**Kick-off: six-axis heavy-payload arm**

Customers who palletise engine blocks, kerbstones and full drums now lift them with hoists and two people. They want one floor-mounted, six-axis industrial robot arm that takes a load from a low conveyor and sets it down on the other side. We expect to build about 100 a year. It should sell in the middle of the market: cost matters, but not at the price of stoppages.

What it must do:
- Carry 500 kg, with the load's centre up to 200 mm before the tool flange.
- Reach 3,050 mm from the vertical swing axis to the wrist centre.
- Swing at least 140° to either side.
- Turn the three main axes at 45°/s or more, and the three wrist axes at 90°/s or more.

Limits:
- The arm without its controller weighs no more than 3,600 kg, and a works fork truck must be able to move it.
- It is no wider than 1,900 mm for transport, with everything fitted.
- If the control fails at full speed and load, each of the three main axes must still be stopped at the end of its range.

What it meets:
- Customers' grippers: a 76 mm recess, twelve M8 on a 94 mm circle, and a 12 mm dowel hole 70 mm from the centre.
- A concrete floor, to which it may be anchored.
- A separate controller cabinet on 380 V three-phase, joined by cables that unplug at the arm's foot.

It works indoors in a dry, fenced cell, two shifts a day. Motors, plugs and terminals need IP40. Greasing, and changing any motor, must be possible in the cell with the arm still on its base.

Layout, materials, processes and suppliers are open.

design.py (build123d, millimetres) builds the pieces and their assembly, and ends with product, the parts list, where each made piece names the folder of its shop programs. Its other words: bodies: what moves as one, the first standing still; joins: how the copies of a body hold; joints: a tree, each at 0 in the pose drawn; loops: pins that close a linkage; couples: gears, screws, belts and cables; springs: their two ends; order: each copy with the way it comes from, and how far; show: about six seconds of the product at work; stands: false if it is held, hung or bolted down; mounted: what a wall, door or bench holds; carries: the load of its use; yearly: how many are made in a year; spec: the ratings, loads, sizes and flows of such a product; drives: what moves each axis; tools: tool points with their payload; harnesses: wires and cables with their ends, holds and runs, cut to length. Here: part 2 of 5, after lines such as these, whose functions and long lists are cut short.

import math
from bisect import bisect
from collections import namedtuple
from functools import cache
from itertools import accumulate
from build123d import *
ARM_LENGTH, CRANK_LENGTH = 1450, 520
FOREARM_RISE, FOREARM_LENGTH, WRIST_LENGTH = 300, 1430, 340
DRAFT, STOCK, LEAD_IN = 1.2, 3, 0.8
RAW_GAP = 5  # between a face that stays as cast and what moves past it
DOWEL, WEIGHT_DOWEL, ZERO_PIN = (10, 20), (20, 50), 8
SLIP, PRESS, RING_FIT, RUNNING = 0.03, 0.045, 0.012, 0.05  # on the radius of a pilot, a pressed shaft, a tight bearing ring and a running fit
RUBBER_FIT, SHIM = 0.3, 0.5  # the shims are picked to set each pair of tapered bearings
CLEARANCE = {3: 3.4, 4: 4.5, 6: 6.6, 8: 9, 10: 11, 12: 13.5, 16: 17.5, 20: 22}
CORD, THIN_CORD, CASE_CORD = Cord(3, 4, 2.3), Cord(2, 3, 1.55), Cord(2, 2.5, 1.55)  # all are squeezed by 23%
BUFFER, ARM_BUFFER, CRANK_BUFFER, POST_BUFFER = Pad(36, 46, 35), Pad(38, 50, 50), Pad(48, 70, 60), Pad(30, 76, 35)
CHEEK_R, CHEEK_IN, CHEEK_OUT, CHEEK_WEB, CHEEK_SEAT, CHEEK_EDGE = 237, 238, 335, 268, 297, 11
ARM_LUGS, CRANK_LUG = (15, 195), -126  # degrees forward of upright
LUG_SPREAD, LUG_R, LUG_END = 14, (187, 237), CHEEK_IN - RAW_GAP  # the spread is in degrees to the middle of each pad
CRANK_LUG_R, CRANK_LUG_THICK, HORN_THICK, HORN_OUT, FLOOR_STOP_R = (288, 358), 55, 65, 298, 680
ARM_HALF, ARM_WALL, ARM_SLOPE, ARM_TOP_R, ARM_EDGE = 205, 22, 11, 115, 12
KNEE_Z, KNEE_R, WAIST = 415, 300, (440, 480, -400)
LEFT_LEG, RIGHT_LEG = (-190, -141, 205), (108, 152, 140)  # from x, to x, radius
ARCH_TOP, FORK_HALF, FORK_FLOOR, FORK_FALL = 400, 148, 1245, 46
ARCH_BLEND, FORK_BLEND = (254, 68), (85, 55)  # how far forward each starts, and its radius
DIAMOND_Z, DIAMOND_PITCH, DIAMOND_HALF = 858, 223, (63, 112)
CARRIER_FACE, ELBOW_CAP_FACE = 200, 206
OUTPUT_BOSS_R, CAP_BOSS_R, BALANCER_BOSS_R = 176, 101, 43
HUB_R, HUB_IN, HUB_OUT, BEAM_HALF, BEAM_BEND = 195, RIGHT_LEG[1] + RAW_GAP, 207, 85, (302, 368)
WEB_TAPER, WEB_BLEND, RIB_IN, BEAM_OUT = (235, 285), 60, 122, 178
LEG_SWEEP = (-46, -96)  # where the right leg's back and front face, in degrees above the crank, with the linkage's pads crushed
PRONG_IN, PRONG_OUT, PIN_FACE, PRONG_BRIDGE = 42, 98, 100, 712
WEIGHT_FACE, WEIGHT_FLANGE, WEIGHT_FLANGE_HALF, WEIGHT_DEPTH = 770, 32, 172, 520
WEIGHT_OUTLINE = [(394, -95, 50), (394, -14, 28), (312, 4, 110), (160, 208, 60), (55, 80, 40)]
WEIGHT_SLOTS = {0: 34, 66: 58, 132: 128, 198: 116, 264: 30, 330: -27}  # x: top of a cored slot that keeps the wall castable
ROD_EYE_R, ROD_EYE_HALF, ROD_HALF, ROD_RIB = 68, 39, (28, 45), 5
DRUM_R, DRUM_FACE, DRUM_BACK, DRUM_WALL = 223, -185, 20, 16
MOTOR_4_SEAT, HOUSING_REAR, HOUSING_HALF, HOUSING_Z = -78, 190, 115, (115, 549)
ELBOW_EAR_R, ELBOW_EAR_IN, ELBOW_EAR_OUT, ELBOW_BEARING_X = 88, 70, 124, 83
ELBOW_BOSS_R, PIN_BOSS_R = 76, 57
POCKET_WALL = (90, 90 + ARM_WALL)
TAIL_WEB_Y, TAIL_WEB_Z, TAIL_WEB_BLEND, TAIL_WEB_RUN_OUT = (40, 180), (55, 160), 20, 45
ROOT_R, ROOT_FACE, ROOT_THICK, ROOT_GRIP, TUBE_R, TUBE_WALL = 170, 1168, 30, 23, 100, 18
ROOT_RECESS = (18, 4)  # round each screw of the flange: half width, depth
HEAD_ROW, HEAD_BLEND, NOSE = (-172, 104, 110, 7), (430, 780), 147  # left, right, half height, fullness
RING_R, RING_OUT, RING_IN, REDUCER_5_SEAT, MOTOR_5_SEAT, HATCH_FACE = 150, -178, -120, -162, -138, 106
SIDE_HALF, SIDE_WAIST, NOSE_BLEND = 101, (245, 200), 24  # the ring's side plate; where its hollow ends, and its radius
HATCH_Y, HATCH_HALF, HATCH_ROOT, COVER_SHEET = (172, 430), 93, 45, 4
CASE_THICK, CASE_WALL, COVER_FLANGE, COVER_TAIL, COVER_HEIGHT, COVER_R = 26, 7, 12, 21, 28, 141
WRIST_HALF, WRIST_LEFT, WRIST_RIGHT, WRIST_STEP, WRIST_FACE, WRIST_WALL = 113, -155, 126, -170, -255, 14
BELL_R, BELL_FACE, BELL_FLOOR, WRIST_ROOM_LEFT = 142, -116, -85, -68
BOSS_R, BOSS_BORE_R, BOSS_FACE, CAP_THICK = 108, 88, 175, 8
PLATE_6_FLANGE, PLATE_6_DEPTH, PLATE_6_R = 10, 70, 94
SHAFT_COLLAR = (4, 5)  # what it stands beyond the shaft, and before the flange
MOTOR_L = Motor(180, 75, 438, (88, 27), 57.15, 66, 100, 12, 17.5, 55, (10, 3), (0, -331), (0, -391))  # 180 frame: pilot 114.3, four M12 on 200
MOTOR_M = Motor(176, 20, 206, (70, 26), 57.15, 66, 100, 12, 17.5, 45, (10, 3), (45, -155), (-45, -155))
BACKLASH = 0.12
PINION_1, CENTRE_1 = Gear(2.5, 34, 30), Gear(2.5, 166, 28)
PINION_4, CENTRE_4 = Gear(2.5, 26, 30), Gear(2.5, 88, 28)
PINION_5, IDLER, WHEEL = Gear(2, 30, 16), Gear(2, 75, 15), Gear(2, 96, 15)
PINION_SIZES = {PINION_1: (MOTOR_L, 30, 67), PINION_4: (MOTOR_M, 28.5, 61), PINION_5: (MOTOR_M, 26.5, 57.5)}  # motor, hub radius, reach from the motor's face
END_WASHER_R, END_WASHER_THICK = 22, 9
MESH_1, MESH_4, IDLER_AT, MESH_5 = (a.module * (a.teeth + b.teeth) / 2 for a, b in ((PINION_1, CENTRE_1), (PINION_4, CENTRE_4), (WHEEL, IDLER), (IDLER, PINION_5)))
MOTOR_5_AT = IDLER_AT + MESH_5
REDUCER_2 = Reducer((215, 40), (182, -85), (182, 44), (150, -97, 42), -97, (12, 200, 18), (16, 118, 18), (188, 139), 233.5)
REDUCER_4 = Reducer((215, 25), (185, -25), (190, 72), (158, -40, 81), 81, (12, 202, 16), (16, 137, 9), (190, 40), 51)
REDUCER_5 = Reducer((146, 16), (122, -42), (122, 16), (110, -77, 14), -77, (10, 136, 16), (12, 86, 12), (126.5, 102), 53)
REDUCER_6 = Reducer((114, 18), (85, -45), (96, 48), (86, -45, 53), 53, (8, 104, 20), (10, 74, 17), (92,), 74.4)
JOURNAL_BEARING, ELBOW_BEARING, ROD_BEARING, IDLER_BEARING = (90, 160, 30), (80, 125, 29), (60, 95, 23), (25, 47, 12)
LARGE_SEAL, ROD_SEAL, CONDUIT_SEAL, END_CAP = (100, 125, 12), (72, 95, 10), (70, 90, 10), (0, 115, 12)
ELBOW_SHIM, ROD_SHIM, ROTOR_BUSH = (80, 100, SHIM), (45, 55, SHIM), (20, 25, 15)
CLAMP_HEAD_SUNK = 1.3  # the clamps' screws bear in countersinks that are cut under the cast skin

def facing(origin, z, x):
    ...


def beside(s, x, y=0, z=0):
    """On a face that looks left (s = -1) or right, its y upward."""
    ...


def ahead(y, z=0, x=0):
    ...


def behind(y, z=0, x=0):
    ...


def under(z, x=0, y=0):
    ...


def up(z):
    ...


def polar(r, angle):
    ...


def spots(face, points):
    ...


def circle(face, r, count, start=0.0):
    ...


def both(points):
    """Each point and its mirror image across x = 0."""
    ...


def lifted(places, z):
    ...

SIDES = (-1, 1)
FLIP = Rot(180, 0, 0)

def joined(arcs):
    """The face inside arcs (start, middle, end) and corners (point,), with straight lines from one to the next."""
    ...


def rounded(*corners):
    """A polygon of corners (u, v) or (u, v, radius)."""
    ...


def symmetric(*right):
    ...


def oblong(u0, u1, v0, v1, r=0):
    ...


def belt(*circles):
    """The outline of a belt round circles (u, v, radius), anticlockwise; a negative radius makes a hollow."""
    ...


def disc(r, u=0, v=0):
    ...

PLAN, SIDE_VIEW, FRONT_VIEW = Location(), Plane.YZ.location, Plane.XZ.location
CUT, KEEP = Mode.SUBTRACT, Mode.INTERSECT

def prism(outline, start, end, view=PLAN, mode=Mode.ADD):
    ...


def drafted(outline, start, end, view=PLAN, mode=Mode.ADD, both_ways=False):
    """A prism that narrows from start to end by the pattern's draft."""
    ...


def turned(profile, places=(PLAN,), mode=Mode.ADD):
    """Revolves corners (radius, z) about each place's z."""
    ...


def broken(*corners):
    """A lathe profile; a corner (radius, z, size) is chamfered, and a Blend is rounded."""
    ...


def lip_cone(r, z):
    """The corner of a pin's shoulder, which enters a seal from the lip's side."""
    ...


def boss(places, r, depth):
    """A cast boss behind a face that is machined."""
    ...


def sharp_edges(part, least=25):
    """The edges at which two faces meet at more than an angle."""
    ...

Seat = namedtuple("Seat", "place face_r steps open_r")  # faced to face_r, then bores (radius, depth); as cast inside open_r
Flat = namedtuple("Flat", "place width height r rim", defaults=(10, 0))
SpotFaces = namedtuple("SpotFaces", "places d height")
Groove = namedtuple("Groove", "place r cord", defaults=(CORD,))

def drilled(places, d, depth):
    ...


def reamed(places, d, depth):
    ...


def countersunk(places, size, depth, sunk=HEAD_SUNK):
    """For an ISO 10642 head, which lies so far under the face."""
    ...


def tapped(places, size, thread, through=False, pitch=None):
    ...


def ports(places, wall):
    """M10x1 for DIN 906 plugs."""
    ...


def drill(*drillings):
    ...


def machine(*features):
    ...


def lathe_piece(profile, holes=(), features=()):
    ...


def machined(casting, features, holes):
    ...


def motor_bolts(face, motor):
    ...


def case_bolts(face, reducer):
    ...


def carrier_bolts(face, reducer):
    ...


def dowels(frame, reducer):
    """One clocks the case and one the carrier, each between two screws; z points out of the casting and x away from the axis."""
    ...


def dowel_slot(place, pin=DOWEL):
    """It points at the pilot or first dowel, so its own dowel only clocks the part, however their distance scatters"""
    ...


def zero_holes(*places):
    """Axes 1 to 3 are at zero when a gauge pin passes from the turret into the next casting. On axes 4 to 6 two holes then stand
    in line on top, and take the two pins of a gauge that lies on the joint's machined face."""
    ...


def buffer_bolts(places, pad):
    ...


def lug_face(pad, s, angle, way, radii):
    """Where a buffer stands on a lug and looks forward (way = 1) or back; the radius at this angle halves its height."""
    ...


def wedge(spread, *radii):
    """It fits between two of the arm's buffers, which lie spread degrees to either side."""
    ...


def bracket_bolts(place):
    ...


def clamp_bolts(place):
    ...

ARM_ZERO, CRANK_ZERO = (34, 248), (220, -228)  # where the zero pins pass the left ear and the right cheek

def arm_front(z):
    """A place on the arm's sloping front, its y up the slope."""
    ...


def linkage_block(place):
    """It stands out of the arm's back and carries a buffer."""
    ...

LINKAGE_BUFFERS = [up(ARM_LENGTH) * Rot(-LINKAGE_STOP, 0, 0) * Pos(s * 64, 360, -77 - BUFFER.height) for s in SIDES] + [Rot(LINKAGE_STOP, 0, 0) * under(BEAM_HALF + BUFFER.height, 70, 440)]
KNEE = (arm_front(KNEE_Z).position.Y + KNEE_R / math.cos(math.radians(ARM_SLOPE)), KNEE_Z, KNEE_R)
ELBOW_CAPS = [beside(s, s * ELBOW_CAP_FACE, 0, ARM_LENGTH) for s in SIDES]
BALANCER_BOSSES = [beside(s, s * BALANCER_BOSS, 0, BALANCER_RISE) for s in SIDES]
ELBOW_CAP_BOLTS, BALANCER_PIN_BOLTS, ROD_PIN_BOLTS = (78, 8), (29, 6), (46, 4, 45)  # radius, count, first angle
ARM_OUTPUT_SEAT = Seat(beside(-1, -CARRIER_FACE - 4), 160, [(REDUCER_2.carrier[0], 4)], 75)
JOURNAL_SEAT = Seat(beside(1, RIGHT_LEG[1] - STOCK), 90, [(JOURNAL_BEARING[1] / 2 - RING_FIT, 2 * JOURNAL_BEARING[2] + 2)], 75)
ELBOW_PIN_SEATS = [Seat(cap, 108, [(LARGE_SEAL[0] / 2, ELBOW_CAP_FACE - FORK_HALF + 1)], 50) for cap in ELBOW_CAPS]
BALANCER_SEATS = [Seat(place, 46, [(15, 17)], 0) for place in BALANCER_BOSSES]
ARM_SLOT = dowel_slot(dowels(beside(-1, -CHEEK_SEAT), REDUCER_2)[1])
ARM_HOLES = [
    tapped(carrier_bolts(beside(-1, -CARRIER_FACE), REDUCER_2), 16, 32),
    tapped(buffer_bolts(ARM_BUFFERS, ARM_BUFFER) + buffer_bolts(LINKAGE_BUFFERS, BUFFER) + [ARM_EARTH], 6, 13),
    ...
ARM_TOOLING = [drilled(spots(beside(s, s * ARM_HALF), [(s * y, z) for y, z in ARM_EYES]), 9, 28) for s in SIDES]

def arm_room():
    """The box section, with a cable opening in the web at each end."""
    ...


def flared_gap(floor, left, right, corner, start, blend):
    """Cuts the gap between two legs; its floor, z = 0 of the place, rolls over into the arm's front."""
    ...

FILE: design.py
@cache
def arm_casting():
    top = (0, ARM_LENGTH, ARM_TOP_R)
    with BuildPart() as arm:
        for leg, reach in ((LEFT_LEG, -250), (RIGHT_LEG, 250)):
            prism(belt((0, 0, leg[2]), WAIST, top, KNEE), 0, reach, SIDE_VIEW)
        flared_gap(up(ARCH_TOP) * Rot(0, 180, 0), -RIGHT_LEG[0], -LEFT_LEG[1], 92, *ARCH_BLEND)
        flanks = rounded((LEFT_LEG[0], -300), (RIGHT_LEG[1], -300), (RIGHT_LEG[1], 285, 200), (ARM_HALF, 480, 600), (ARM_HALF, 1700), (-ARM_HALF, 1700), (-ARM_HALF, 480, 900), (LEFT_LEG[0], 230, 400))
        drafted(flanks, 0, 340, FRONT_VIEW, KEEP, both_ways=True)
        flared_gap(up(FORK_FLOOR) * Rot(-FORK_FALL, 0, 0), -FORK_HALF, FORK_HALF, 50, *FORK_BLEND)
        fillet(sharp_edges(arm.part), ARM_EDGE)
        boss([ARM_OUTPUT_SEAT.place], OUTPUT_BOSS_R, 25)
        for angle in ARM_LUGS:
            prism(wedge(LUG_SPREAD, LUG_R[0] - 30, LUG_R[1]), LEFT_LEG[1] - ARM_EDGE - 2, -CARRIER_FACE, Rot(angle, 0, 0) * SIDE_VIEW)
            prism(wedge(LUG_SPREAD, *LUG_R), -CARRIER_FACE, -LUG_END, Rot(angle, 0, 0) * SIDE_VIEW)
        boss(ELBOW_CAPS, CAP_BOSS_R, 15)
        boss(BALANCER_BOSSES, BALANCER_BOSS_R, 25)
        turned([(0, -5), (96, -5), (94, 68, 10), (0, 68)], [beside(1, LEFT_LEG[1])])
        turned([(0, -5), (124, -5), (108, 27, 8), (0, 27)], [beside(-1, RIGHT_LEG[0])])
        add([linkage_block(place) for place in LINKAGE_BUFFERS])
        add(arm_room(), mode=CUT)
        turned([(0, -112), (ARM_OUTPUT_SEAT.open_r, -112, 10), (ARM_OUTPUT_SEAT.open_r, 10), (0, 10)], [ARM_OUTPUT_SEAT.place], CUT)
        prism(disc(JOURNAL_SEAT.open_r), 80, 180, SIDE_VIEW, CUT)
        prism(disc(48, -130, 335), -250, 250, SIDE_VIEW, CUT)
        across, along = DIAMOND_HALF
        for k in (-1, 0, 1):
            prism(rounded((across, 0, 14), (0, along, 20), (-across, 0, 14), (0, -along, 20)), -ARM_WALL - 5, 5, arm_front(DIAMOND_Z + k * DIAMOND_PITCH), CUT)
    return arm.part


def make_lower_arm():
    return machined(arm_casting(), [ARM_OUTPUT_SEAT, JOURNAL_SEAT, *ELBOW_PIN_SEATS, *BALANCER_SEATS, ARM_SLOT], ARM_HOLES + ARM_TOOLING)


# Eight M12 clamp the journal's flange to the crank with 360 kN, which keeps it shut to 10 kN m against the leg's 2.1.
# The inner rings slide on it (g6) and its shoulder stands 1.5 clear of them, so only the reducers locate arm and crank along the axis.
JOURNAL_FLANGE, JOURNAL_FACE, JOURNAL_BOLTS = (88, 11), CARRIER_FACE - 0.5, (70, 8)
JOURNAL_SHOULDER = JOURNAL_FACE - JOURNAL_SEAT.place.position.X + 0.5
JOURNAL_LENGTH = JOURNAL_SHOULDER + 2 * JOURNAL_BEARING[2] + 4
JOURNAL_RECESS = 30 - JOURNAL_LENGTH
JOURNAL = broken((0, JOURNAL_RECESS), (36, JOURNAL_RECESS), (36, -JOURNAL_LENGTH, 1), (45 - RING_FIT, -JOURNAL_LENGTH, 1), (45 - RING_FIT, -JOURNAL_SHOULDER), (50 - RING_FIT, -JOURNAL_SHOULDER, 0.5),
                 (50 - RING_FIT, -JOURNAL_FLANGE[1]), (JOURNAL_FLANGE[0], -JOURNAL_FLANGE[1], 0.5), (JOURNAL_FLANGE[0], 0, 0.5), (0, 0))
# Both shoulder reducers are wet on their output faces: the arm's left leg closes one, the journal and its O-ring the other.
# Grease goes in at a nipple on each, through the carrier's ways, and out at the motor adapter, whose upper plugs are taken out for it.
JOURNAL_NIPPLE = under(JOURNAL_RECESS)
JOURNAL_HOLES = [
    countersunk(circle(PLAN, *JOURNAL_BOLTS), 12, JOURNAL_FLANGE[1]),
    tapped(circle(PLAN, JOURNAL_BOLTS[0], 2, 22.5), 10, JOURNAL_FLANGE[1], through=True),  # to jack it out
    tapped([JOURNAL_NIPPLE], 10, 9, pitch=1),
    drilled([JOURNAL_NIPPLE], 8, -JOURNAL_RECESS),
]


def make_crank_journal():
    return lathe_piece(JOURNAL, JOURNAL_HOLES)


# ================================================================ crank, counterweight, rod
ROD_PIN_R = ROD_SEAL[0] / 2
JOURNAL_FLOOR = JOURNAL_FACE - JOURNAL_FLANGE[1]
CRANK_OUTPUT_SEAT = Seat(beside(1, HUB_OUT), 160, [(REDUCER_2.carrier[0], HUB_OUT - CARRIER_FACE), (JOURNAL_FLANGE[0] + 1, HUB_OUT - JOURNAL_FLOOR), (50, HUB_OUT - HUB_IN + 2)], 50)
JOURNAL_GROOVE = Groove(beside(1, JOURNAL_FLOOR), 57)
ROD_PIN_SEATS = [Seat(beside(s, s * PIN_FACE, CRANK_LENGTH), 60, [(ROD_PIN_R, PIN_FACE - PRONG_IN + 1)], ROD_PIN_R - STOCK) for s in SIDES]
ROD_PIN_HOLES = [tapped(circle(ROD_PIN_SEATS[1].place, *ROD_PIN_BOLTS), 8, 18)]
WEIGHT_BOLTS, WEIGHT_DOWELS = both([(135, -45), (135, 45)]), both([(135, 0)])
WEIGHT_FLAT = Flat(behind(WEIGHT_FACE), 360, 190)
WEIGHT_SPOTS = SpotFaces(spots(ahead(WEIGHT_FACE - WEIGHT_FLANGE + 2), WEIGHT_BOLTS), 33, 4)
CRANK_HOLES = [tapped(carrier_bolts(beside(1, CARRIER_FACE), REDUCER_2), 16, 31.5), *ROD_PIN_HOLES, drilled(spots(behind(WEIGHT_FACE), WEIGHT_BOLTS), CLEARANCE[20], WEIGHT_FLANGE)]
CRANK_EYES = [polar(172, angle) for angle in (90, 140, 190, 240)]  # fixture holes, in the half of the hub that carries no load
PRONG_EYES = [(CRANK_LENGTH + 150, -50), (CRANK_LENGTH + 150, 50)]
CRANK_TOOLING = [drilled(spots(beside(1, HUB_OUT), CRANK_EYES), 12, HUB_OUT - HUB_IN + 4), *[drilled(spots(beside(s, s * PRONG_OUT), [(s * y, z) for y, z in PRONG_EYES]), 12, 57) for s in SIDES]]
LUG_BUFFER = lug_face(CRANK_BUFFER, 1, CRANK_LUG, 1, CRANK_LUG_R)
HUB_SLOT, FLANGE_SLOT = dowel_slot(dowels(beside(1, CHEEK_SEAT), REDUCER_2)[1]), dowel_slot(behind(WEIGHT_FACE) * Pos(*WEIGHT_DOWELS[1]), WEIGHT_DOWEL)
CRANK_HOLES += [
    tapped(buffer_bolts([LUG_BUFFER], CRANK_BUFFER), 6, 13),
    tapped(circle(beside(1, JOURNAL_FLOOR), *JOURNAL_BOLTS), 12, 22),
    reamed([behind(WEIGHT_FACE) * Pos(*WEIGHT_DOWELS[0])], WEIGHT_DOWEL[0], WEIGHT_FLANGE + 1),
    zero_holes(beside(1, LUG_END, *CRANK_ZERO)),
]


def crank_web(inset=0):
    """Round the hub, the lug and the beam."""
    *lug, _ = Vector((CRANK_BUFFER.height + CRANK_LUG_THICK) / 2, CRANK_LUG_R[1] - 20).rotate(Axis.Z, CRANK_LUG)
    return belt(*[(y, z, r - inset) for y, z, r in ((0, 0, HUB_R), (*lug, 38), (340, -52, 30), (295, 54, 30))])


def crank_rib():
    """It fills what the arm's right leg leaves free inside the web, blends into the beam, and runs out below"""
    front, room = BEAM_BEND[0] + 2, RIGHT_LEG[2] + RAW_GAP + 2
    with BuildPart() as rib:
        prism(crank_web(8), PRONG_OUT - 25, HUB_IN + 10, SIDE_VIEW)
        prism(oblong(-100, RIB_IN, -400, front, 36), -400, 400, mode=CUT)
        prism(oblong(-100, RIB_IN, -400, 1 - BEAM_HALF, 25), -400, 400, FRONT_VIEW, CUT)
        prism(rounded((0, -400), (HUB_IN + 4, -400), (HUB_IN + 4, -165), (RIB_IN - 4, -45), (0, -45)), -400, 400, Rot(-15, 0, 0) * FRONT_VIEW, CUT)
        with BuildPart(mode=CUT) as leg:
            back, ahead_of_it = (tuple(Vector(room, reach).rotate(Axis.Z, angle)) for angle, reach in zip(LEG_SWEEP, (500, -500)))
            prism(belt((0, 0, room), back, (-400, 400, 0), ahead_of_it), 0, HUB_IN, SIDE_VIEW)
            fillet(leg.faces().sort_by(Axis.X)[-1].edges(), ARM_EDGE + RAW_GAP + 1)
    return rib.part


# With 500 kg and the elbow at 55 degrees the rod pulls 43 kN, 180 beside the hub. The blends of web and rib then see 95 MPa, against a fatigue
# strength of 140, and twice that at the drive's peak, against a yield of 320. The crank lets the load sink less than 3 mm.
@cache
def crank_casting():
    front, rear = BEAM_BEND
    flange, lug, lug_top = WEIGHT_FACE - WEIGHT_FLANGE, Rot(CRANK_LUG, 0, 0) * SIDE_VIEW, CRANK_BUFFER.height / 2
    plan = rounded((BEAM_OUT + 4, front), (BEAM_OUT + 4, rear, 45), (PRONG_OUT, rear, 35), (PRONG_OUT, flange, 14), (WEIGHT_FLANGE_HALF, flange, 6), (WEIGHT_FLANGE_HALF, WEIGHT_FACE + STOCK),
                   (-WEIGHT_FLANGE_HALF, WEIGHT_FACE + STOCK), (-WEIGHT_FLANGE_HALF, flange, 6),
                   (-PRONG_OUT, flange, 14), (-PRONG_OUT, 420), (-PRONG_IN, 420), (-PRONG_IN, PRONG_BRIDGE, 20), (PRONG_IN, PRONG_BRIDGE, 20), (PRONG_IN, front, 30))
    with BuildPart() as crank:
        drafted(plan, 0, BEAM_HALF, both_ways=True)
        nose = CRANK_LENGTH - BEAM_HALF
        prism(oblong(400, 540, -100, 100) - oblong(nose, 700, -BEAM_HALF - 1, BEAM_HALF + 1, BEAM_HALF), -110, -30, SIDE_VIEW, CUT)
        prism(rounded((flange - 70, BEAM_HALF - 92), (flange + 27, BEAM_HALF + 5), (flange - 70, BEAM_HALF + 5)), -34, 34, SIDE_VIEW, CUT)  # clears the rod while the linkage's buffer gives
        with BuildPart() as web:
            prism(crank_web(), HUB_IN, HUB_OUT, SIDE_VIEW)
            fillet(sharp_edges(web.part), 6)
        add(crank_rib())
        with BuildPart(mode=CUT):  # the way of the turret's block
            turned([(WEB_TAPER[0], HUB_OUT + 1), (WEB_TAPER[1], BEAM_OUT, WEB_BLEND), (450, BEAM_OUT), (450, HUB_OUT + 1)], [SIDE_VIEW * Rot(0, 0, 180)])
            prism(oblong(lug_top, 600, -600, 600), HUB_IN, CHEEK_IN, lug, CUT)
        prism(rounded((lug_top, CRANK_LUG_R[0] - 35, 8), (lug_top + CRANK_LUG_THICK, CRANK_LUG_R[0] - 35, 20), (lug_top + CRANK_LUG_THICK, CRANK_LUG_R[1], 20), (lug_top, CRANK_LUG_R[1])), HUB_OUT - 10, LUG_END, lug)
        boss([CRANK_OUTPUT_SEAT.place], 157, 5)
        prism(disc(ROD_PIN_R - STOCK, CRANK_LENGTH), -120, 120, SIDE_VIEW, CUT)
        for seat in ROD_PIN_SEATS:
            turned([(seat.open_r, -6), (58, -6), (57, STOCK), (seat.open_r, STOCK)], [seat.place])
    return crank.part


def make_crank():
    return machined(crank_casting(), [CRANK_OUTPUT_SEAT, JOURNAL_GROOVE, *ROD_PIN_SEATS, WEIGHT_FLAT, WEIGHT_SPOTS, HUB_SLOT, FLANGE_SLOT], CRANK_HOLES + CRANK_TOOLING)


WEIGHT_SEAT = Flat(ahead(0, -10), 370, 170)
WEIGHT_EYES = both([(132, 95), (264, -40)])  # fixture holes
WEIGHT_LIFT = Pos(0, WEIGHT_DEPTH / 2, WEIGHT_OUTLINE[-1][1])  # for an eyebolt
WEIGHT_HOLES = [tapped(spots(ahead(0), WEIGHT_BOLTS) + [WEIGHT_LIFT], 20, 35), reamed(spots(ahead(0), WEIGHT_DOWELS), WEIGHT_DOWEL[0], WEIGHT_DOWEL[1] / 2 + 2)]
WEIGHT_TOOLING = [drilled(spots(ahead(-STOCK), WEIGHT_EYES) + spots(behind(WEIGHT_DEPTH), WEIGHT_EYES), 10, 62)]


def weight_seat_outline():
    return symmetric((175, -80, 10), (175, 72, 10), (95, 72, 10), (60, 50, 10))


def counterweight_room():
    with BuildPart() as room:
        for x, top in set(both(WEIGHT_SLOTS.items())):
            prism(oblong(x - 7, x + 7, 54, WEIGHT_DEPTH - 50, 6), -110, top)
    return room.part


@cache
def counterweight_casting():
    middle = WEIGHT_DEPTH / 2 + 1
    with BuildPart() as weight:
        drafted(symmetric(*WEIGHT_OUTLINE), -middle, -2, FRONT_VIEW, both_ways=True)
        fillet(sharp_edges(weight.part), 22)
        drafted(weight_seat_outline(), -24, STOCK, FRONT_VIEW)
        add(counterweight_room(), mode=CUT)
    return weight.part


def make_counterweight():
    return machined(counterweight_casting(), [WEIGHT_SEAT], WEIGHT_HOLES + WEIGHT_TOOLING)


ROD_SEATS = {s: [Seat(beside(s, s * ROD_EYE_HALF, 0, z), ROD_EYE_R + 2, [(ROD_BEARING[1] / 2 - RING_FIT, ROD_EYE_HALF - ROD_RIB)], 42) for z in (0, ARM_LENGTH)] for s in SIDES}
ROD_POCKETS = [(120 + k * 310, 400 + k * 310) for k in range(4)]
ROD_EYES = [(0, 150), (0, ARM_LENGTH - 150)]
ROD_TOOLING = [drilled(spots(beside(1, 10), ROD_EYES), 10, 20)]
ROD_NIPPLES = [behind(ROD_EYE_R, z) for z in (0, ARM_LENGTH)]
ROD_HOLES = [tapped(ROD_NIPPLES, 10, 9, pitch=1), drilled(ROD_NIPPLES, 4, 28)]  # grease goes in between the two bearings, and out under the seals, whose lips face outward


@cache
def rod_casting():
    thick, wide = ROD_HALF
    with BuildPart() as rod:
        drafted(oblong(-wide, wide, 0, ARM_LENGTH), 0, thick, SIDE_VIEW, both_ways=True)
        fillet(sharp_edges(rod.part).filter_by(Axis.Z), 7)
        for z in (0, ARM_LENGTH):
            turned([(0, -ROD_EYE_HALF - STOCK), (ROD_EYE_R - 1, -ROD_EYE_HALF - STOCK, 6), (ROD_EYE_R, 0), (ROD_EYE_R - 1, ROD_EYE_HALF + STOCK, 6), (0, ROD_EYE_HALF + STOCK)], [beside(1, 0, 0, z)])
            prism(disc(42, 0, z), -50, 50, SIDE_VIEW, CUT)
        for s in SIDES:
            for low, high in ROD_POCKETS:
                drafted(oblong(17 - wide, wide - 17, low, high, 26), s * (thick + 1), s * 10, SIDE_VIEW, CUT)
            fillet(rod.edges().filter_by_position(Axis.X, s * 10 - 0.1, s * 10 + 0.1), 6)
    return rod.part


def make_link_rod():
    return machined(rod_casting(), ROD_SEATS[-1] + ROD_SEATS[1], ROD_HOLES + ROD_TOOLING)


ROD_PIN_FLANGE, ROD_PIN_SHOULDER = (56, 10), PIN_FACE - ROD_RIB - ROD_BEARING[2]
ROD_PIN_LENGTH = 2 * PIN_FACE - 18
ROD_PIN = broken((0, -ROD_PIN_LENGTH), (30, -ROD_PIN_LENGTH, 1), (30, -ROD_PIN_SHOULDER), *lip_cone(ROD_PIN_R - SLIP / 2, -ROD_PIN_SHOULDER), (ROD_PIN_R - SLIP / 2, 0), (ROD_PIN_FLANGE[0], 0, 0.5), (*ROD_PIN_FLANGE, 1), (0, ROD_PIN_FLANGE[1]))
ROD_PIN_DRILLING = [drilled(circle(up(ROD_PIN_FLANGE[1]), *ROD_PIN_BOLTS), CLEARANCE[8], ROD_PIN_FLANGE[1]), tapped([under(-ROD_PIN_LENGTH)], 16, 28)]
# The cap slides in the fork and bears on the inner rings. Its screw draws it tight on a shim at the pin's end, which sets the bearings.
PIN_CAP_FLOOR, PIN_CAP_GAP = ROD_PIN_LENGTH + SHIM - 2 * PIN_FACE, 1
PIN_CAP = broken((30 + SLIP, -ROD_PIN_SHOULDER, 0.5), *lip_cone(ROD_PIN_R - RUNNING, -ROD_PIN_SHOULDER), (ROD_PIN_R - RUNNING, PIN_CAP_GAP), (ROD_PIN_FLANGE[0], PIN_CAP_GAP, 0.5), (*ROD_PIN_FLANGE, 1),
                 (CLEARANCE[16] / 2, ROD_PIN_FLANGE[1]), (CLEARANCE[16] / 2, PIN_CAP_FLOOR), (30 + SLIP, PIN_CAP_FLOOR))


def make_rod_pin():
    return lathe_piece(ROD_PIN, ROD_PIN_DRILLING)


def make_pin_cap():
    return lathe_piece(PIN_CAP)


# Each elbow pin is pressed into its cap and slides into its bearing; a shim between shoulder and inner ring sets the pair.
ELBOW_CAP_R, ELBOW_CAP_THICK, SPIGOT_R, SPIGOT_LENGTH = 102, 16, 35, 8
ELBOW_PIN_R = LARGE_SEAL[0] / 2 - SLIP / 2
ELBOW_PIN_SHOULDER = ELBOW_CAP_FACE - ELBOW_BEARING_X - ELBOW_BEARING[2] - SHIM
ELBOW_PIN_LENGTH = ELBOW_CAP_FACE - ELBOW_BEARING_X + 1
ELBOW_PIN = broken((0, -ELBOW_PIN_LENGTH), (ELBOW_BEARING[0] / 2, -ELBOW_PIN_LENGTH, 1), (ELBOW_BEARING[0] / 2, -ELBOW_PIN_SHOULDER), *lip_cone(ELBOW_PIN_R, -ELBOW_PIN_SHOULDER), (ELBOW_PIN_R, 0, 0.5),
                   (SPIGOT_R + PRESS, 0), (SPIGOT_R + PRESS, SPIGOT_LENGTH, 1), (0, SPIGOT_LENGTH))
ELBOW_CAP = broken((0, SPIGOT_LENGTH + 1), (SPIGOT_R, SPIGOT_LENGTH + 1), (SPIGOT_R, 0, LEAD_IN), (ELBOW_CAP_R, 0, 0.5), (ELBOW_CAP_R, ELBOW_CAP_THICK, 2), (0, ELBOW_CAP_THICK))
ELBOW_CAP_HOLES = [drilled(circle(up(ELBOW_CAP_THICK), *ELBOW_CAP_BOLTS), CLEARANCE[10], ELBOW_CAP_THICK), ports([up(ELBOW_CAP_THICK)], ELBOW_CAP_THICK - SPIGOT_LENGTH - 1)]
# Grease goes from the cap's plug through the pin to the back of its bearing, and out under the seal, whose lip faces outward
ELBOW_PIN_HOLES = [tapped([up(SPIGOT_LENGTH)], 8, 20), drilled([up(SPIGOT_LENGTH), under(-ELBOW_PIN_LENGTH)], 6.8, (ELBOW_PIN_LENGTH + SPIGOT_LENGTH) / 2 + 1)]
ELBOW_CAP_SPOTS = SpotFaces(circle(up(6), *ELBOW_CAP_BOLTS), 17.5, ELBOW_CAP_THICK - 6)


def make_elbow_pin():
    return lathe_piece(ELBOW_PIN, ELBOW_PIN_HOLES)


def make_elbow_cap():
    return lathe_piece(ELBOW_CAP, ELBOW_CAP_HOLES, [ELBOW_CAP_SPOTS])


# ================================================================ elbow housing
AXIS_4 = ahead(DRUM_FACE, FOREARM_RISE)
MOTOR_4_PAD = behind(MOTOR_4_SEAT, FOREARM_RISE + MESH_4)
ELBOW_BRACKET = behind(MOTOR_4_SEAT, FOREARM_RISE - 50)
HOUSING_BACK = behind(HOUSING_REAR, sum(HOUSING_Z) / 2)
HOUSING_HEIGHT = HOUSING_Z[1] - HOUSING_Z[0]
ELBOW_COVER_BOLTS = both([(107.5, -140), (107.5, 0), (107.5, 140), (40, 7.5 - HOUSING_HEIGHT / 2), (40, HOUSING_HEIGHT / 2 - 7.5)])
ELBOW_CLAMP = ahead(POCKET_WALL[0], 45)
POCKET_BOLTS = clamp_bolts(ELBOW_CLAMP * under(-ARM_WALL))
ELBOW_FITTINGS = [beside(-1, -DRUM_R - 2, -15, 257), beside(-1, -HOUSING_HALF - 12, 145, 440)]
GEAR_4_WALL = DRUM_FACE + 80
HOUSING_PORT_AT = both([(72, -125), (72, 20)])
HOUSING_PORTS = spots(behind(MOTOR_4_SEAT - 4, FOREARM_RISE), HOUSING_PORT_AT)
TAIL_EYES = [(y, z) for y in (170, 285, 400) for z in (-40, 45)]  # fixture holes
DRUM_SEAT = Seat(AXIS_4, DRUM_R + 2, [(REDUCER_4.back[0], 27)], 181)
MOTOR_4_FLAT = Flat(MOTOR_4_PAD, 180, 180, 30)
SEAL_4_FLAT = Flat(behind(MOTOR_4_SEAT, FOREARM_RISE - 10), 116, 190, 40)
MOTOR_4_BORE = Seat(MOTOR_4_PAD, 60, [(MOTOR_M.pilot_r, 6)], 38)
MOTOR_4_GROOVE = Groove(MOTOR_4_PAD, MOTOR_M.ring_r)
SEAL_4_BORE = Seat(behind(MOTOR_4_SEAT, FOREARM_RISE), 48, [(CONDUIT_SEAL[1] / 2, 14)], 39)
ELBOW_SEATS = [Seat(beside(s, s * ELBOW_EAR_OUT), 80, [(ELBOW_BEARING[1] / 2 - RING_FIT, ELBOW_EAR_OUT - ELBOW_BEARING_X), (END_CAP[1] / 2, ELBOW_EAR_OUT - ELBOW_EAR_IN + 1)], END_CAP[1] / 2 - STOCK) for s in SIDES]
HOUSING_RIM = Flat(HOUSING_BACK, 2 * HOUSING_HALF + 6, HOUSING_HEIGHT + 6, 50, 26)
DRUM_SLOT = dowel_slot(dowels(AXIS_4, REDUCER_4)[0])
HOUSING_HOLES = [
    tapped(case_bolts(AXIS_4, REDUCER_4), 12, 23),
    tapped(motor_bolts(MOTOR_4_PAD, MOTOR_M), 12, 18),
    tapped(bracket_bolts(ELBOW_BRACKET), 6, 12),
    tapped(spots(HOUSING_BACK, ELBOW_COVER_BOLTS), 6, 15),
    countersunk(POCKET_BOLTS, 6, ARM_WALL, CLAMP_HEAD_SUNK),
    tapped(ELBOW_FITTINGS, 25, 30, through=True, pitch=1.5),
    *ROD_PIN_HOLES,
    zero_holes(Pos(0, DRUM_FACE + 40, FOREARM_RISE + DRUM_R)),
]
HOUSING_TOOLING = [ports(HOUSING_PORTS, MOTOR_4_SEAT - 4 - GEAR_4_WALL), *[drilled(spots(beside(s, s * PRONG_OUT), [(s * y, z) for y, z in TAIL_EYES]), 12, 57) for s in SIDES]]


def motor_box_outline(wall=0):
    half, high, fall = HOUSING_HALF - wall, HOUSING_HEIGHT / 2 - wall, 0 if wall else 2.4
    return symmetric((0, -high), (half, fall - high, 56 - wall), (half, high - fall, 56 - wall), (0, high)) if fall else oblong(-half, half, -high, high, 56 - wall)


def cable_way():
    return oblong(-ELBOW_EAR_IN, ELBOW_EAR_IN, -200, 62, 60)


@cache
def housing_room():
    """The motor room, the cable way between the ears and the opening that joins them"""
    inner = DRUM_R - DRUM_WALL
    with BuildPart() as room:
        turned([(0, MOTOR_4_SEAT - 4), (inner, MOTOR_4_SEAT - 4, 8), (inner, DRUM_BACK - 8, 20), (60, DRUM_BACK + 62), (0, DRUM_BACK + 62)], [behind(0, FOREARM_RISE)])
        prism(motor_box_outline(14), MOTOR_4_SEAT - 4 - HOUSING_REAR, 20, HOUSING_BACK)
        prism(oblong(-86, 86, -86, 86, 25), -10, STOCK, MOTOR_4_PAD, CUT)
        prism(oblong(-54, 54, -90, 80, 38), -10, STOCK, SEAL_4_FLAT.place, CUT)
        prism(cable_way(), -POCKET_WALL[0], 220, FRONT_VIEW)
        prism(oblong(-60, 60, -60, POCKET_WALL[0], 20), 0, 150)
        prism(oblong(-98, 98, 52, 150, 8) - disc(DRUM_R - 8, 0, FOREARM_RISE), 70, 132, FRONT_VIEW)
    return room.part


def tail_web():
    """It ties the tail to the floor of the motor box, flares into the box's walls and runs out in the tail's back"""
    (front, rear), (low, high) = TAIL_WEB_Y, TAIL_WEB_Z
    floor, end = HOUSING_Z[0], rear + TAIL_WEB_RUN_OUT
    outline = rounded((front, low), (end + 25, low), (end, floor - 20, 25), (rear, floor - 4, TAIL_WEB_BLEND), (rear, high), (front, high))
    with BuildPart() as web:
        drafted(outline, 0, HOUSING_HALF, SIDE_VIEW, both_ways=True)
        prism(symmetric((PRONG_OUT - 4, low), (HOUSING_HALF - 3, high)), -CRANK_LENGTH, 0, FRONT_VIEW, KEEP)
    return web.part


@cache
def housing_casting():
    tail_top = (150, 95, 18)
    with BuildPart() as housing:
        with BuildPart() as tail:
            drafted(belt((10, 0, ELBOW_EAR_R - 4), (CRANK_LENGTH, 0, 74), tail_top), 0, PRONG_OUT, SIDE_VIEW, both_ways=True)
            fillet(sharp_edges(tail.part), 10)
            add(tail_web())
            prism(rounded((POCKET_WALL[1], -120), (700, -120), (700, 150), (410, 150), (410, 62), (POCKET_WALL[1], 94, 15)), -PRONG_IN, PRONG_IN, SIDE_VIEW, CUT)
        with BuildPart() as ears:
            prism(belt((0, 0, ELBOW_EAR_R), (45, 170, 20), (-150, 170, 20), (-150, 85, 20)), 2 - ELBOW_EAR_OUT, ELBOW_EAR_OUT - 2, SIDE_VIEW)
            prism(cable_way(), -POCKET_WALL[0] - 10, 220, FRONT_VIEW, CUT)
            fillet(sharp_edges(ears.part), 14)
        turned([(0, DRUM_FACE - STOCK), (DRUM_R, DRUM_FACE - STOCK, 6), (DRUM_R, DRUM_BACK, 30), (70, DRUM_BACK + 75), (0, DRUM_BACK + 75)], [behind(0, FOREARM_RISE) * Rot(0, 0, -90)])
        with BuildPart() as box:
            prism(motor_box_outline(), -135 - HOUSING_REAR, STOCK, HOUSING_BACK)
            fillet(box.faces().sort_by(Axis.Y)[0].edges(), 24)
        boss([seat.place for seat in ELBOW_SEATS], ELBOW_BOSS_R, 14)
        boss([seat.place for seat in ROD_PIN_SEATS], PIN_BOSS_R, 6)
        drafted(oblong(-34, 34, -54, 36, 10), -36, 0, ELBOW_FITTINGS[0])
        boss([ELBOW_FITTINGS[1] * up(-STOCK)], 24, 14)
        add(housing_room(), mode=CUT)
        turned([(0, DRUM_FACE - GEAR_4_WALL), (DRUM_SEAT.open_r, DRUM_FACE - GEAR_4_WALL, 3), (DRUM_SEAT.open_r, 10), (0, 10)], [AXIS_4], CUT)
        for seat in (MOTOR_4_BORE, SEAL_4_BORE, *ELBOW_SEATS, *ROD_PIN_SEATS):
            prism(disc(seat.open_r), -30 if seat in (MOTOR_4_BORE, SEAL_4_BORE) else -90, 10, seat.place, CUT)
    return housing.part


def make_elbow_housing():
    return machined(housing_casting(), [DRUM_SEAT, DRUM_SLOT, MOTOR_4_FLAT, SEAL_4_FLAT, MOTOR_4_BORE, MOTOR_4_GROOVE, SEAL_4_BORE, HOUSING_RIM, *ELBOW_SEATS, *ROD_PIN_SEATS], HOUSING_HOLES + HOUSING_TOOLING)


# ================================================================ forearm
def left_face(x, y=0):
    return facing((x, y, 0), (-1, 0, 0), (0, 1, 0))


AXIS_5 = left_face(REDUCER_5_SEAT)
CASE_FACE = left_face(RING_OUT)
MOTOR_5_PAD = beside(1, MOTOR_5_SEAT, MOTOR_5_AT)

HATCH = beside(1, HATCH_FACE)
HATCH_BOLTS = [(y, s * z) for y, z in ((160, 35), (235, 99.5), (370, 99.5), (438, 55)) for s in SIDES]
FOREARM_BRACKET = facing((MOTOR_5_SEAT, 415, 0), (1, 0, 0), (0, 0, -1))
CASE_TAIL_BOLTS = [(y, s * z) for y, z in ((IDLER_AT, 88.5), (MOTOR_5_AT + 32.5, 32.5)) for s in SIDES]
FOREARM_EYES = [[beside(s, s * head, 520, z) for z in (-45, 45)] + [beside(s, s * TUBE_R, 1020)] for s, head in ((-1, 161.5), (1, 104))]  # fixture holes, plugged afterwards
COVER_BOLTS = [tuple(place.position)[:2] for place in case_bolts(PLAN, REDUCER_5)[1:-1]]  # the two places under the idler are not drilled
# Twelve M10 of class 12.9 clamp the reducer's steel flange straight to the forearm's bare seat; they hold 11 kN m by friction, against a peak of 7.1.
# Their heads are sunk in the gear case, outside the grease. The cover's screws end in the flange and hold only cover and gear case.
SUNK_BOLTS = [polar(REDUCER_5.case_bolts[1], s * 360 * k / REDUCER_5.case_bolts[2]) for k in range(2, 8) for s in SIDES]
CASE_NOSE_BOLT = (-REDUCER_5.case_bolts[1], 0)  # it keeps the gear case shut while the cover is off
ROOT_SEAT = Seat(behind(ROOT_FACE), ROOT_R + 2, [(REDUCER_4.carrier[0], 4)], TUBE_R - TUBE_WALL - 2)
ROOT_SPOTS = SpotFaces(carrier_bolts(ahead(ROOT_FACE - 4 - ROOT_GRIP), REDUCER_4), 27, 5)
RING_SEAT = Seat(CASE_FACE, RING_R, [(REDUCER_5.flange[0] + 0.1, REDUCER_5.flange[1]), (REDUCER_5.back[0], RING_IN - RING_OUT + 1)], REDUCER_5.back[0])
CASE_FLAT = Flat(CASE_FACE * Pos(98, 0), 516, 320)
HATCH_RIM = Flat(HATCH * Pos(297, 0), 310, 224, 10, 32)
MOTOR_5_FLAT = Flat(beside(1, MOTOR_5_SEAT, 302), 252, 182, 25)
MOTOR_5_BORE = Seat(MOTOR_5_PAD, 60, [(MOTOR_M.pilot_r, 6)], 35)
MOTOR_5_GROOVE = Groove(MOTOR_5_PAD, MOTOR_M.ring_r)
ROOT_SLOT, RING_SLOT = dowel_slot(dowels(ahead(FOREARM_LENGTH + DRUM_FACE), REDUCER_4)[1]), dowel_slot(dowels(AXIS_5, REDUCER_5)[0])
FOREARM_HOLES = [
    drilled([place * up(-ROOT_GRIP) * FLIP for place in ROOT_SPOTS.places], CLEARANCE[16], ROOT_THICK),
    tapped(spots(AXIS_5, SUNK_BOLTS), 10, 22),
    tapped(spots(CASE_FACE, CASE_TAIL_BOLTS), 6, 13),
    reamed([CASE_FACE * Pos(IDLER_AT, 0)], 20, MOTOR_5_SEAT - RING_OUT + STOCK),
    tapped(motor_bolts(MOTOR_5_PAD, MOTOR_M), 12, 18),
    tapped(bracket_bolts(FOREARM_BRACKET), 6, 12),
    tapped(spots(HATCH, HATCH_BOLTS), 6, 15),
    zero_holes(Pos(0, ROOT_FACE - ROOT_THICK / 2, ROOT_R), Pos(RING_IN - 15, 0, RING_R + 1)),
]
FOREARM_TOOLING = [ports(eyes, TUBE_WALL + 5) for eyes in FOREARM_EYES]


def section(y, left, right, high, n):
    """The forearm's outline at y; n is 2 for an ellipse and more as it grows square. Both halves lean in from the parting."""
    edges = []
    for reach in (right, left):
        lean = math.tan(math.radians(DRAFT)) * abs(reach)
        turns = [k * math.pi / 400 for k in range(401)]
        out = [abs(math.sin(t)) ** (2 / n) if 0 < k < 400 else 0 for k, t in enumerate(turns)]
        fine = [Vector(reach * r, y, (high - lean * r) * math.copysign(abs(math.cos(t)) ** (2 / n), math.cos(t))) for t, r in zip(turns, out)]
        run = [0, *accumulate((b - a).length for a, b in zip(fine, fine[1:]))]
        marks = [(bisect(run, s := run[-1] * k / 16) - 1, s) for k in range(1, 16)]
        points = [fine[0], *(fine[i] + (fine[i + 1] - fine[i]) * ((s - run[i]) / (run[i + 1] - run[i])) for i, s in marks), fine[-1]]
        ways = [Vector(way * reach, 0, -lean).normalized() * (run[-1] / 16) for way in (1, -1)]
        edges.append(Edge.make_spline(points, ways, parameters=list(range(17)), scale=False))
    return Wire(edges)


def forearm_body(start, end, wall=0):
    """The square head flows into the round tube."""
    sections = []
    for k in range(21):
        y = start + (end - start) * k / 20
        t = min(max((y - HEAD_BLEND[0]) / (HEAD_BLEND[1] - HEAD_BLEND[0]), 0), 1)
        t = t * t * (3 - 2 * t)
        left, right, high = (a + (b - a) * t for a, b in zip(HEAD_ROW, (-TUBE_R, TUBE_R, TUBE_R)))
        sections.append(section(y, left + wall, right - wall, high - wall, 1 / ((1 - t) / HEAD_ROW[3] + t / 2)))
    return Solid.make_loft(sections)


def nose_outline(tip, half, rear, r):
    return rounded((tip, -62, r), (tip + (half - 62) * 0.37, -half, r), (rear, -half, r), (rear, half, r), (tip + (half - 62) * 0.37, half, r), (tip, 62, r))


@cache
def forearm_room():
    with BuildPart() as room:
        add(forearm_body(HATCH_Y[1] - 1, ROOT_FACE + 20, TUBE_WALL))
        prism(nose_outline(NOSE + 12, HATCH_HALF, HATCH_Y[1], 12), MOTOR_5_SEAT + STOCK, 88, SIDE_VIEW)
        prism(oblong(*HATCH_Y, -HATCH_HALF, HATCH_HALF, 12), 80, HATCH_FACE + 20, SIDE_VIEW)
    return room.part


def ring_outline():
    y, r = SIDE_WAIST
    return belt((0, 0, RING_R + 1), (y, -SIDE_HALF - r, -r), (295, 50 - SIDE_HALF, 50), (295, SIDE_HALF - 50, 50), (y, SIDE_HALF + r, -r))


def nose_blend():
    """It leads the ring into the head's front, top and bottom, and runs out round the wrist's bell"""
    with BuildPart() as blend:
        prism(oblong(0, 400, -RING_R, RING_R), RING_IN - 10, RING_IN, SIDE_VIEW)
        prism(nose_outline(NOSE + 3, HEAD_ROW[2] - 5, SIDE_WAIST[0], 18), RING_IN, RING_IN + NOSE_BLEND + 1, SIDE_VIEW)
        fillet(blend.faces().filter_by_position(Axis.X, RING_IN - 0.1, RING_IN + 0.1)[0].inner_wires()[0].edges(), NOSE_BLEND)
        prism(offset(ring_outline(), -5, mode=Mode.PRIVATE).face(), RING_OUT, 0, SIDE_VIEW, KEEP)
        prism(disc(BELL_R + RAW_GAP), RING_OUT, 0, SIDE_VIEW, CUT)
    return blend.part


def hatch_outline():
    return nose_outline(NOSE + 1, 107, 447, 18)


@cache
def forearm_casting():
    half, deep = ROOT_RECESS
    back = ROOT_FACE - ROOT_THICK - deep
    with BuildPart() as forearm:
        add(forearm_body(NOSE - 10, back + deep + 5))
        drafted(nose_outline(NOSE, 130, 1300, 18), 0, 200, SIDE_VIEW, KEEP, both_ways=True)
        drafted(hatch_outline(), HATCH_ROOT, HATCH_FACE + STOCK, SIDE_VIEW)
        with BuildPart() as side:
            drafted(ring_outline(), RING_IN, RING_OUT - STOCK, SIDE_VIEW)
            fillet(side.faces().sort_by(Axis.X)[-1].edges(), 4)
        add(nose_blend())
        turned([(0, back - 70), (TUBE_R - 4, back - 70), (TUBE_R + 10, back, 10), (ROOT_R, back, 3), (ROOT_R, ROOT_FACE + STOCK), (0, ROOT_FACE + STOCK)], [behind(0)])
        _, r, count = REDUCER_4.carrier_bolts
        for k in range(count):
            prism(oblong(r - half + 2, r + half + 2, -half, half, 8), -deep, 1, ahead(back) * Rot(0, 0, 360 * k / count), CUT)
        add(forearm_room(), mode=CUT)
        prism(disc(MOTOR_5_BORE.open_r), -50, 10, MOTOR_5_PAD, CUT)
        for start in (146, 184):  # two pockets in the front of the ring
            revolve(CASE_FACE * Rot(0, 0, start) * FRONT_VIEW * oblong(RING_R - 4, RING_R + 8, -46, -18, 3), Axis((0, 0, 0), (-1, 0, 0)), 30, mode=CUT)
    return forearm.part


def make_forearm():
    return machined(forearm_casting(), [ROOT_SEAT, ROOT_SPOTS, CASE_FLAT, RING_SEAT, HATCH_RIM, MOTOR_5_FLAT, MOTOR_5_BORE, MOTOR_5_GROOVE, ROOT_SLOT, RING_SLOT], FOREARM_HOLES + FOREARM_TOOLING)


SLIP_RING_R, SLIP_RING_BOLTS = 17, (23.5, 4, 45)
GEAR_POCKETS = [(0, 101), (IDLER_AT, 79), (MOTOR_5_AT, 35)]
GEAR_POCKET_DEPTH = CASE_THICK - CASE_WALL
SLIP_RING_GROOVE = Groove(up(CASE_THICK), SLIP_RING_R + THIN_CORD.width / 2, THIN_CORD)
CASE_PORTS = spots(up(CASE_THICK), [(215, -40), (215, 40)])
CASE_SPOTS = SpotFaces(spots(up(CASE_THICK - 6.5), [*CASE_TAIL_BOLTS, CASE_NOSE_BOLT]), 11, 6.5)
HEAD_POCKETS = SpotFaces(spots(under(11), SUNK_BOLTS), 17.5, 11)
CASE_HOLES = [
    drilled(spots(up(CASE_THICK), COVER_BOLTS), CLEARANCE[8], CASE_THICK),
    drilled(lifted(CASE_SPOTS.places, CASE_SPOTS.height), CLEARANCE[6], CASE_THICK),
    drilled([Pos(IDLER_AT, 0, CASE_THICK)], 25.5, CASE_WALL),
    tapped(circle(up(CASE_THICK), *SLIP_RING_BOLTS), 4, CASE_WALL, through=True),
    ports(CASE_PORTS, CASE_WALL),
]


def gear_case_outline():
    return belt((0, 0, RING_R), (140, -139, -40), (IDLER_AT, 0, 97), (MOTOR_5_AT, 0, 54), (IDLER_AT, 0, 97), (140, 139, -40))


def case_seal_outline(out=0):
    """The way of the cord round the gear pockets, on the forearm and on the reducer's fixed face, 8 outside its carrier.
    Sealant fills the seam round the reducer's flange, which it crosses."""
    half = [(109, -71, out - 12), (IDLER_AT, 0, 82 + out)]
    return belt((0, 0, REDUCER_5.carrier[0] + 8 + out), *half, (MOTOR_5_AT, 0, 39 + out), *[(x, -y, r) for x, y, r in half[::-1]])


def make_gear_case():
    with BuildPart() as case:
        prism(gear_case_outline(), 0, CASE_THICK)
        for y, r in GEAR_POCKETS:
            prism(disc(r, y), 0, GEAR_POCKET_DEPTH, mode=CUT)
        prism(disc(SLIP_RING_R + 0.1), 0, CASE_THICK, mode=CUT)
        prism(case_seal_outline(CASE_CORD.width / 2) - case_seal_outline(-CASE_CORD.width / 2), 0, CASE_CORD.depth, mode=CUT)
        machine(CASE_SPOTS, HEAD_POCKETS, SLIP_RING_GROOVE)
        drill(*CASE_HOLES)
    return case.part


COVER_POCKET, COVER_CHANNEL, SCALLOP_R = (116, 23), (14, 17), 10.5
# Its M8 are tightened to 10 kN, which is 75 MPa under their washers; the seats and the joint face are left bare.
COVER_HOLES = [drilled(spots(up(COVER_FLANGE), COVER_BOLTS), CLEARANCE[8], COVER_FLANGE)]


def wrist_cover_outline(r, tail):
    return belt((0, 0, r), (r + 14, -tail - 16, -15), (IDLER_AT, 0, tail), (r + 14, tail + 16, -15))


def make_wrist_cover():
    with BuildPart() as cover:
        prism(wrist_cover_outline(RING_R, 24), 0, COVER_FLANGE)
        prism(wrist_cover_outline(COVER_R, 20), 0, COVER_TAIL)
        turned(broken((0, 0), (COVER_R, 0), (COVER_R, COVER_HEIGHT, 2), (0, COVER_HEIGHT)))
        for x, y in COVER_BOLTS:
            prism(belt((x, y, SCALLOP_R), (1.2 * x, 1.2 * y, SCALLOP_R)), COVER_FLANGE, COVER_HEIGHT, mode=CUT)
        prism(disc(COVER_POCKET[0]), 0, COVER_POCKET[1], mode=CUT)
        prism(belt((0, 0, COVER_CHANNEL[0]), (IDLER_AT, 0, COVER_CHANNEL[0])), 0, COVER_CHANNEL[1], mode=CUT)  # for the slip ring's leads
        drill(*COVER_HOLES)
    return cover.part


# The slip ring's leads pass through the idler pin; an O-ring between its bearing and the gear case keeps the grease from them.
IDLER_COLLAR, IDLER_CORD, IDLER_FIT = 5, 2.5, 0.006  # the pin is k5 and the idler's bore N7, so the bearing has C4 clearance
IDLER_TOP, IDLER_SEAT_R = IDLER_COLLAR + IDLER_BEARING[2], (IDLER_BEARING[0] + IDLER_FIT) / 2
IDLER_PIN = broken((6.5, -42, 1), (10 + PRESS / 2, -42, 0.8), (10 + PRESS / 2, 0), (15.5, 0, 0.3), (15.5, IDLER_COLLAR, 0.3), (IDLER_SEAT_R, IDLER_COLLAR),
                   (IDLER_SEAT_R, CASE_THICK - 1, 0.8), (6.5, CASE_THICK - 1, 2))


def make_idler_pin():
    return lathe_piece(IDLER_PIN)


# ================================================================ gears
def pitch_r(gear):
    return gear.module * gear.teeth / 2


def tip_r(gear):
    return pitch_r(gear) + gear.module


def toothed(gear):
    """The outline that a 20 degree hob leaves; a gap lies on +x."""
    m, r, alpha = gear.module, pitch_r(gear), math.radians(20)
    half, nose = (math.pi * m / 2 + BACKLASH) / 2, 0.2 * m
    nose_depth = 1.25 * m - nose
    nose_across = half - nose_depth * math.tan(alpha) - nose / math.cos(alpha)

    def cut_by(across, depth, normal):
        aside = depth / math.tan(normal)
        return math.hypot(r - depth, aside), math.degrees((across - aside) / r + math.atan2(aside, r - depth))

    low = nose_depth + nose * math.sin(alpha)
    high = (r * math.sin(alpha) - math.sqrt(tip_r(gear) ** 2 - (r * math.cos(alpha)) ** 2)) * math.sin(alpha)
    root = [cut_by(nose_across + nose * math.cos(t), nose_depth + nose * math.sin(t), t) for t in (math.pi / 2, math.radians(42), alpha)]
    flank = [cut_by(half - depth * math.tan(alpha), depth, alpha) for depth in (low, (low + high) / 2, high)]
    arcs = []
    for k in range(gear.teeth):
        for s, curve in ((-1, flank[::-1]), (-1, root[::-1]), (1, root), (1, flank)):
            arcs.append(tuple(Vector(*polar(radius, 360 * k / gear.teeth + s * angle)) for radius, angle in curve))
    return joined(arcs)


def cut_teeth(gear, start):
    prism(Face(Wire.make_circle(tip_r(gear) + 2), [toothed(gear).outer_wire()]), start, start + gear.width, mode=CUT)


KEYWAY = (MOTOR_L.key[0], MOTOR_L.shaft_r + MOTOR_L.key[1] + 0.3)  # DIN 6885 for a 35 shaft
# A pinion is warmed onto its keyed shaft, 0.02 tight, and clamped against the shaft's collar by a washer and an M10 in the shaft's end.
PINION_BORE_R = MOTOR_L.shaft_r - 0.01
END_WASHER = broken((0, 0), (END_WASHER_R, 0, 0.8), (END_WASHER_R, END_WASHER_THICK, 0.5), (0, END_WASHER_THICK))
END_WASHER_HOLES = [countersunk([up(END_WASHER_THICK)], 10, END_WASHER_THICK)]


def washer_seat(gear):
    return PINION_SIZES[gear][0].shaft + 0.5


def pinion_blank(gear, over=0):
    """z = 0 is the face of the motor's flange; the teeth have a lead-in at the end that goes into mesh."""
    _, hub, end = PINION_SIZES[gear]
    start, tip, recess = SHAFT_COLLAR[1], tip_r(gear) + over, END_WASHER_R + 0.25
    return broken((PINION_BORE_R, start, 0.8), (hub, start, 0.8), (hub, end - gear.width), (tip, end - gear.width), (tip, end, 1.5 + over),
                  (recess, end, 0.5), (recess, washer_seat(gear)), (PINION_BORE_R, washer_seat(gear)))


def pinion(gear):
    with BuildPart() as part:
        turned(pinion_blank(gear, 1))
        cut_teeth(gear, PINION_SIZES[gear][2] - gear.width)
        prism(oblong(0, KEYWAY[1], -KEYWAY[0] / 2, KEYWAY[0] / 2), 0, 80, mode=CUT)
    return part.part


def make_end_washer():
    return lathe_piece(END_WASHER, END_WASHER_HOLES)


def make_axis_1_pinion():
    return pinion(PINION_1)


def make_axis_4_pinion():
    return pinion(PINION_4)


def make_axis_5_pinion():
    return pinion(PINION_5)


def idler_blank(over=0):
    seat, shoulder = IDLER_BEARING[1] / 2 - RING_FIT, IDLER.width - IDLER_BEARING[2]
    return broken((21, 0), (tip_r(IDLER) + over, 0), (tip_r(IDLER) + over, IDLER.width), (seat, IDLER.width, 0.5), (seat, shoulder), (21, shoulder))


def make_idler():
    with BuildPart() as idler:
        turned(idler_blank(1))
        cut_teeth(IDLER, 0)
    return idler.part


WHEEL_WEB, WHEEL_BORE_R, WHEEL_BOLTS = 7, 28, (37, 6)
WHEEL_HOLES = [drilled(circle(up(WHEEL_WEB), *WHEEL_BOLTS), CLEARANCE[6], WHEEL_WEB)]


def wheel_blank(over=0):
    return broken((WHEEL_BORE_R, 0, 0.5), (tip_r(WHEEL) + over, 0), (tip_r(WHEEL) + over, WHEEL.width), (82, WHEEL.width), (78, WHEEL_WEB), (WHEEL_BORE_R, WHEEL_WEB))


def make_axis_5_wheel():
    with BuildPart() as wheel:
        turned(wheel_blank(1))
        cut_teeth(WHEEL, 0)
        drill(*WHEEL_HOLES)
    return wheel.part


# ================================================================ wrist
AXIS_6 = ahead(WRIST_FACE - PLATE_6_FLANGE)
CAP_BOLTS = (97, 6)
PORTS_6 = [face(0, -44) for face in (behind, ahead)]  # fill and drain of axis 6, each under a plug in the wrist body
WRIST_PORTS = [AXIS_6 * place for place in lifted(PORTS_6, WRIST_HALF)]
WRIST_EYES = spots(left_face(BELL_FLOOR + 2), both([(30, 30), (30, -30)]))  # fixture holes, plugged afterwards
BELL_SEAT = Seat(left_face(BELL_FACE), BELL_R + 2, [(REDUCER_5.carrier[0], BELL_FLOOR - BELL_FACE)], 60)
WRIST_SEAT = Seat(ahead(WRIST_FACE), 116, [(PLATE_6_R, 27)], PLATE_6_R)
BOSS_SEAT = Seat(beside(1, BOSS_FACE), BOSS_R + 3, [], BOSS_BORE_R)
BELL_SLOT = dowel_slot(dowels(AXIS_5, REDUCER_5)[1])
WRIST_HOLES = [
    tapped(carrier_bolts(left_face(BELL_FLOOR), REDUCER_5), 12, WRIST_ROOM_LEFT - BELL_FLOOR, through=True),
    reamed([left_face(BELL_FLOOR + 2)], ROTOR_BUSH[1], WRIST_ROOM_LEFT - BELL_FLOOR),
    tapped(case_bolts(ahead(WRIST_FACE), REDUCER_6), 8, 15),
    tapped(circle(BOSS_SEAT.place, *CAP_BOLTS), 6, 12),
    tapped(WRIST_PORTS, 16, WRIST_HALF - PLATE_6_R + 1, through=True, pitch=1.5),
    zero_holes(Pos(-50, 0, WRIST_HALF), Pos(0, WRIST_FACE + 12, WRIST_HALF - 1.5)),
]
WRIST_TOOLING = [ports(WRIST_EYES, WRIST_ROOM_LEFT - BELL_FLOOR)]


@cache
def wrist_room():
    inner = WRIST_HALF - WRIST_WALL
    with BuildPart() as room:
        prism(belt((0, 0, inner), (WRIST_FACE + 35, inner - 10, 10), (WRIST_FACE + 35, 10 - inner, 10)), WRIST_ROOM_LEFT, WRIST_RIGHT - 17, SIDE_VIEW)
        fillet(sharp_edges(room.part), 8)
        prism(oblong(WRIST_LEFT + 20, 0, 2 - inner, inner - 2, 14), -WRIST_STEP + 17, -WRIST_FACE - 25, FRONT_VIEW)
        prism(disc(BOSS_BORE_R), 90, BOSS_FACE + 20, SIDE_VIEW)
    return room.part
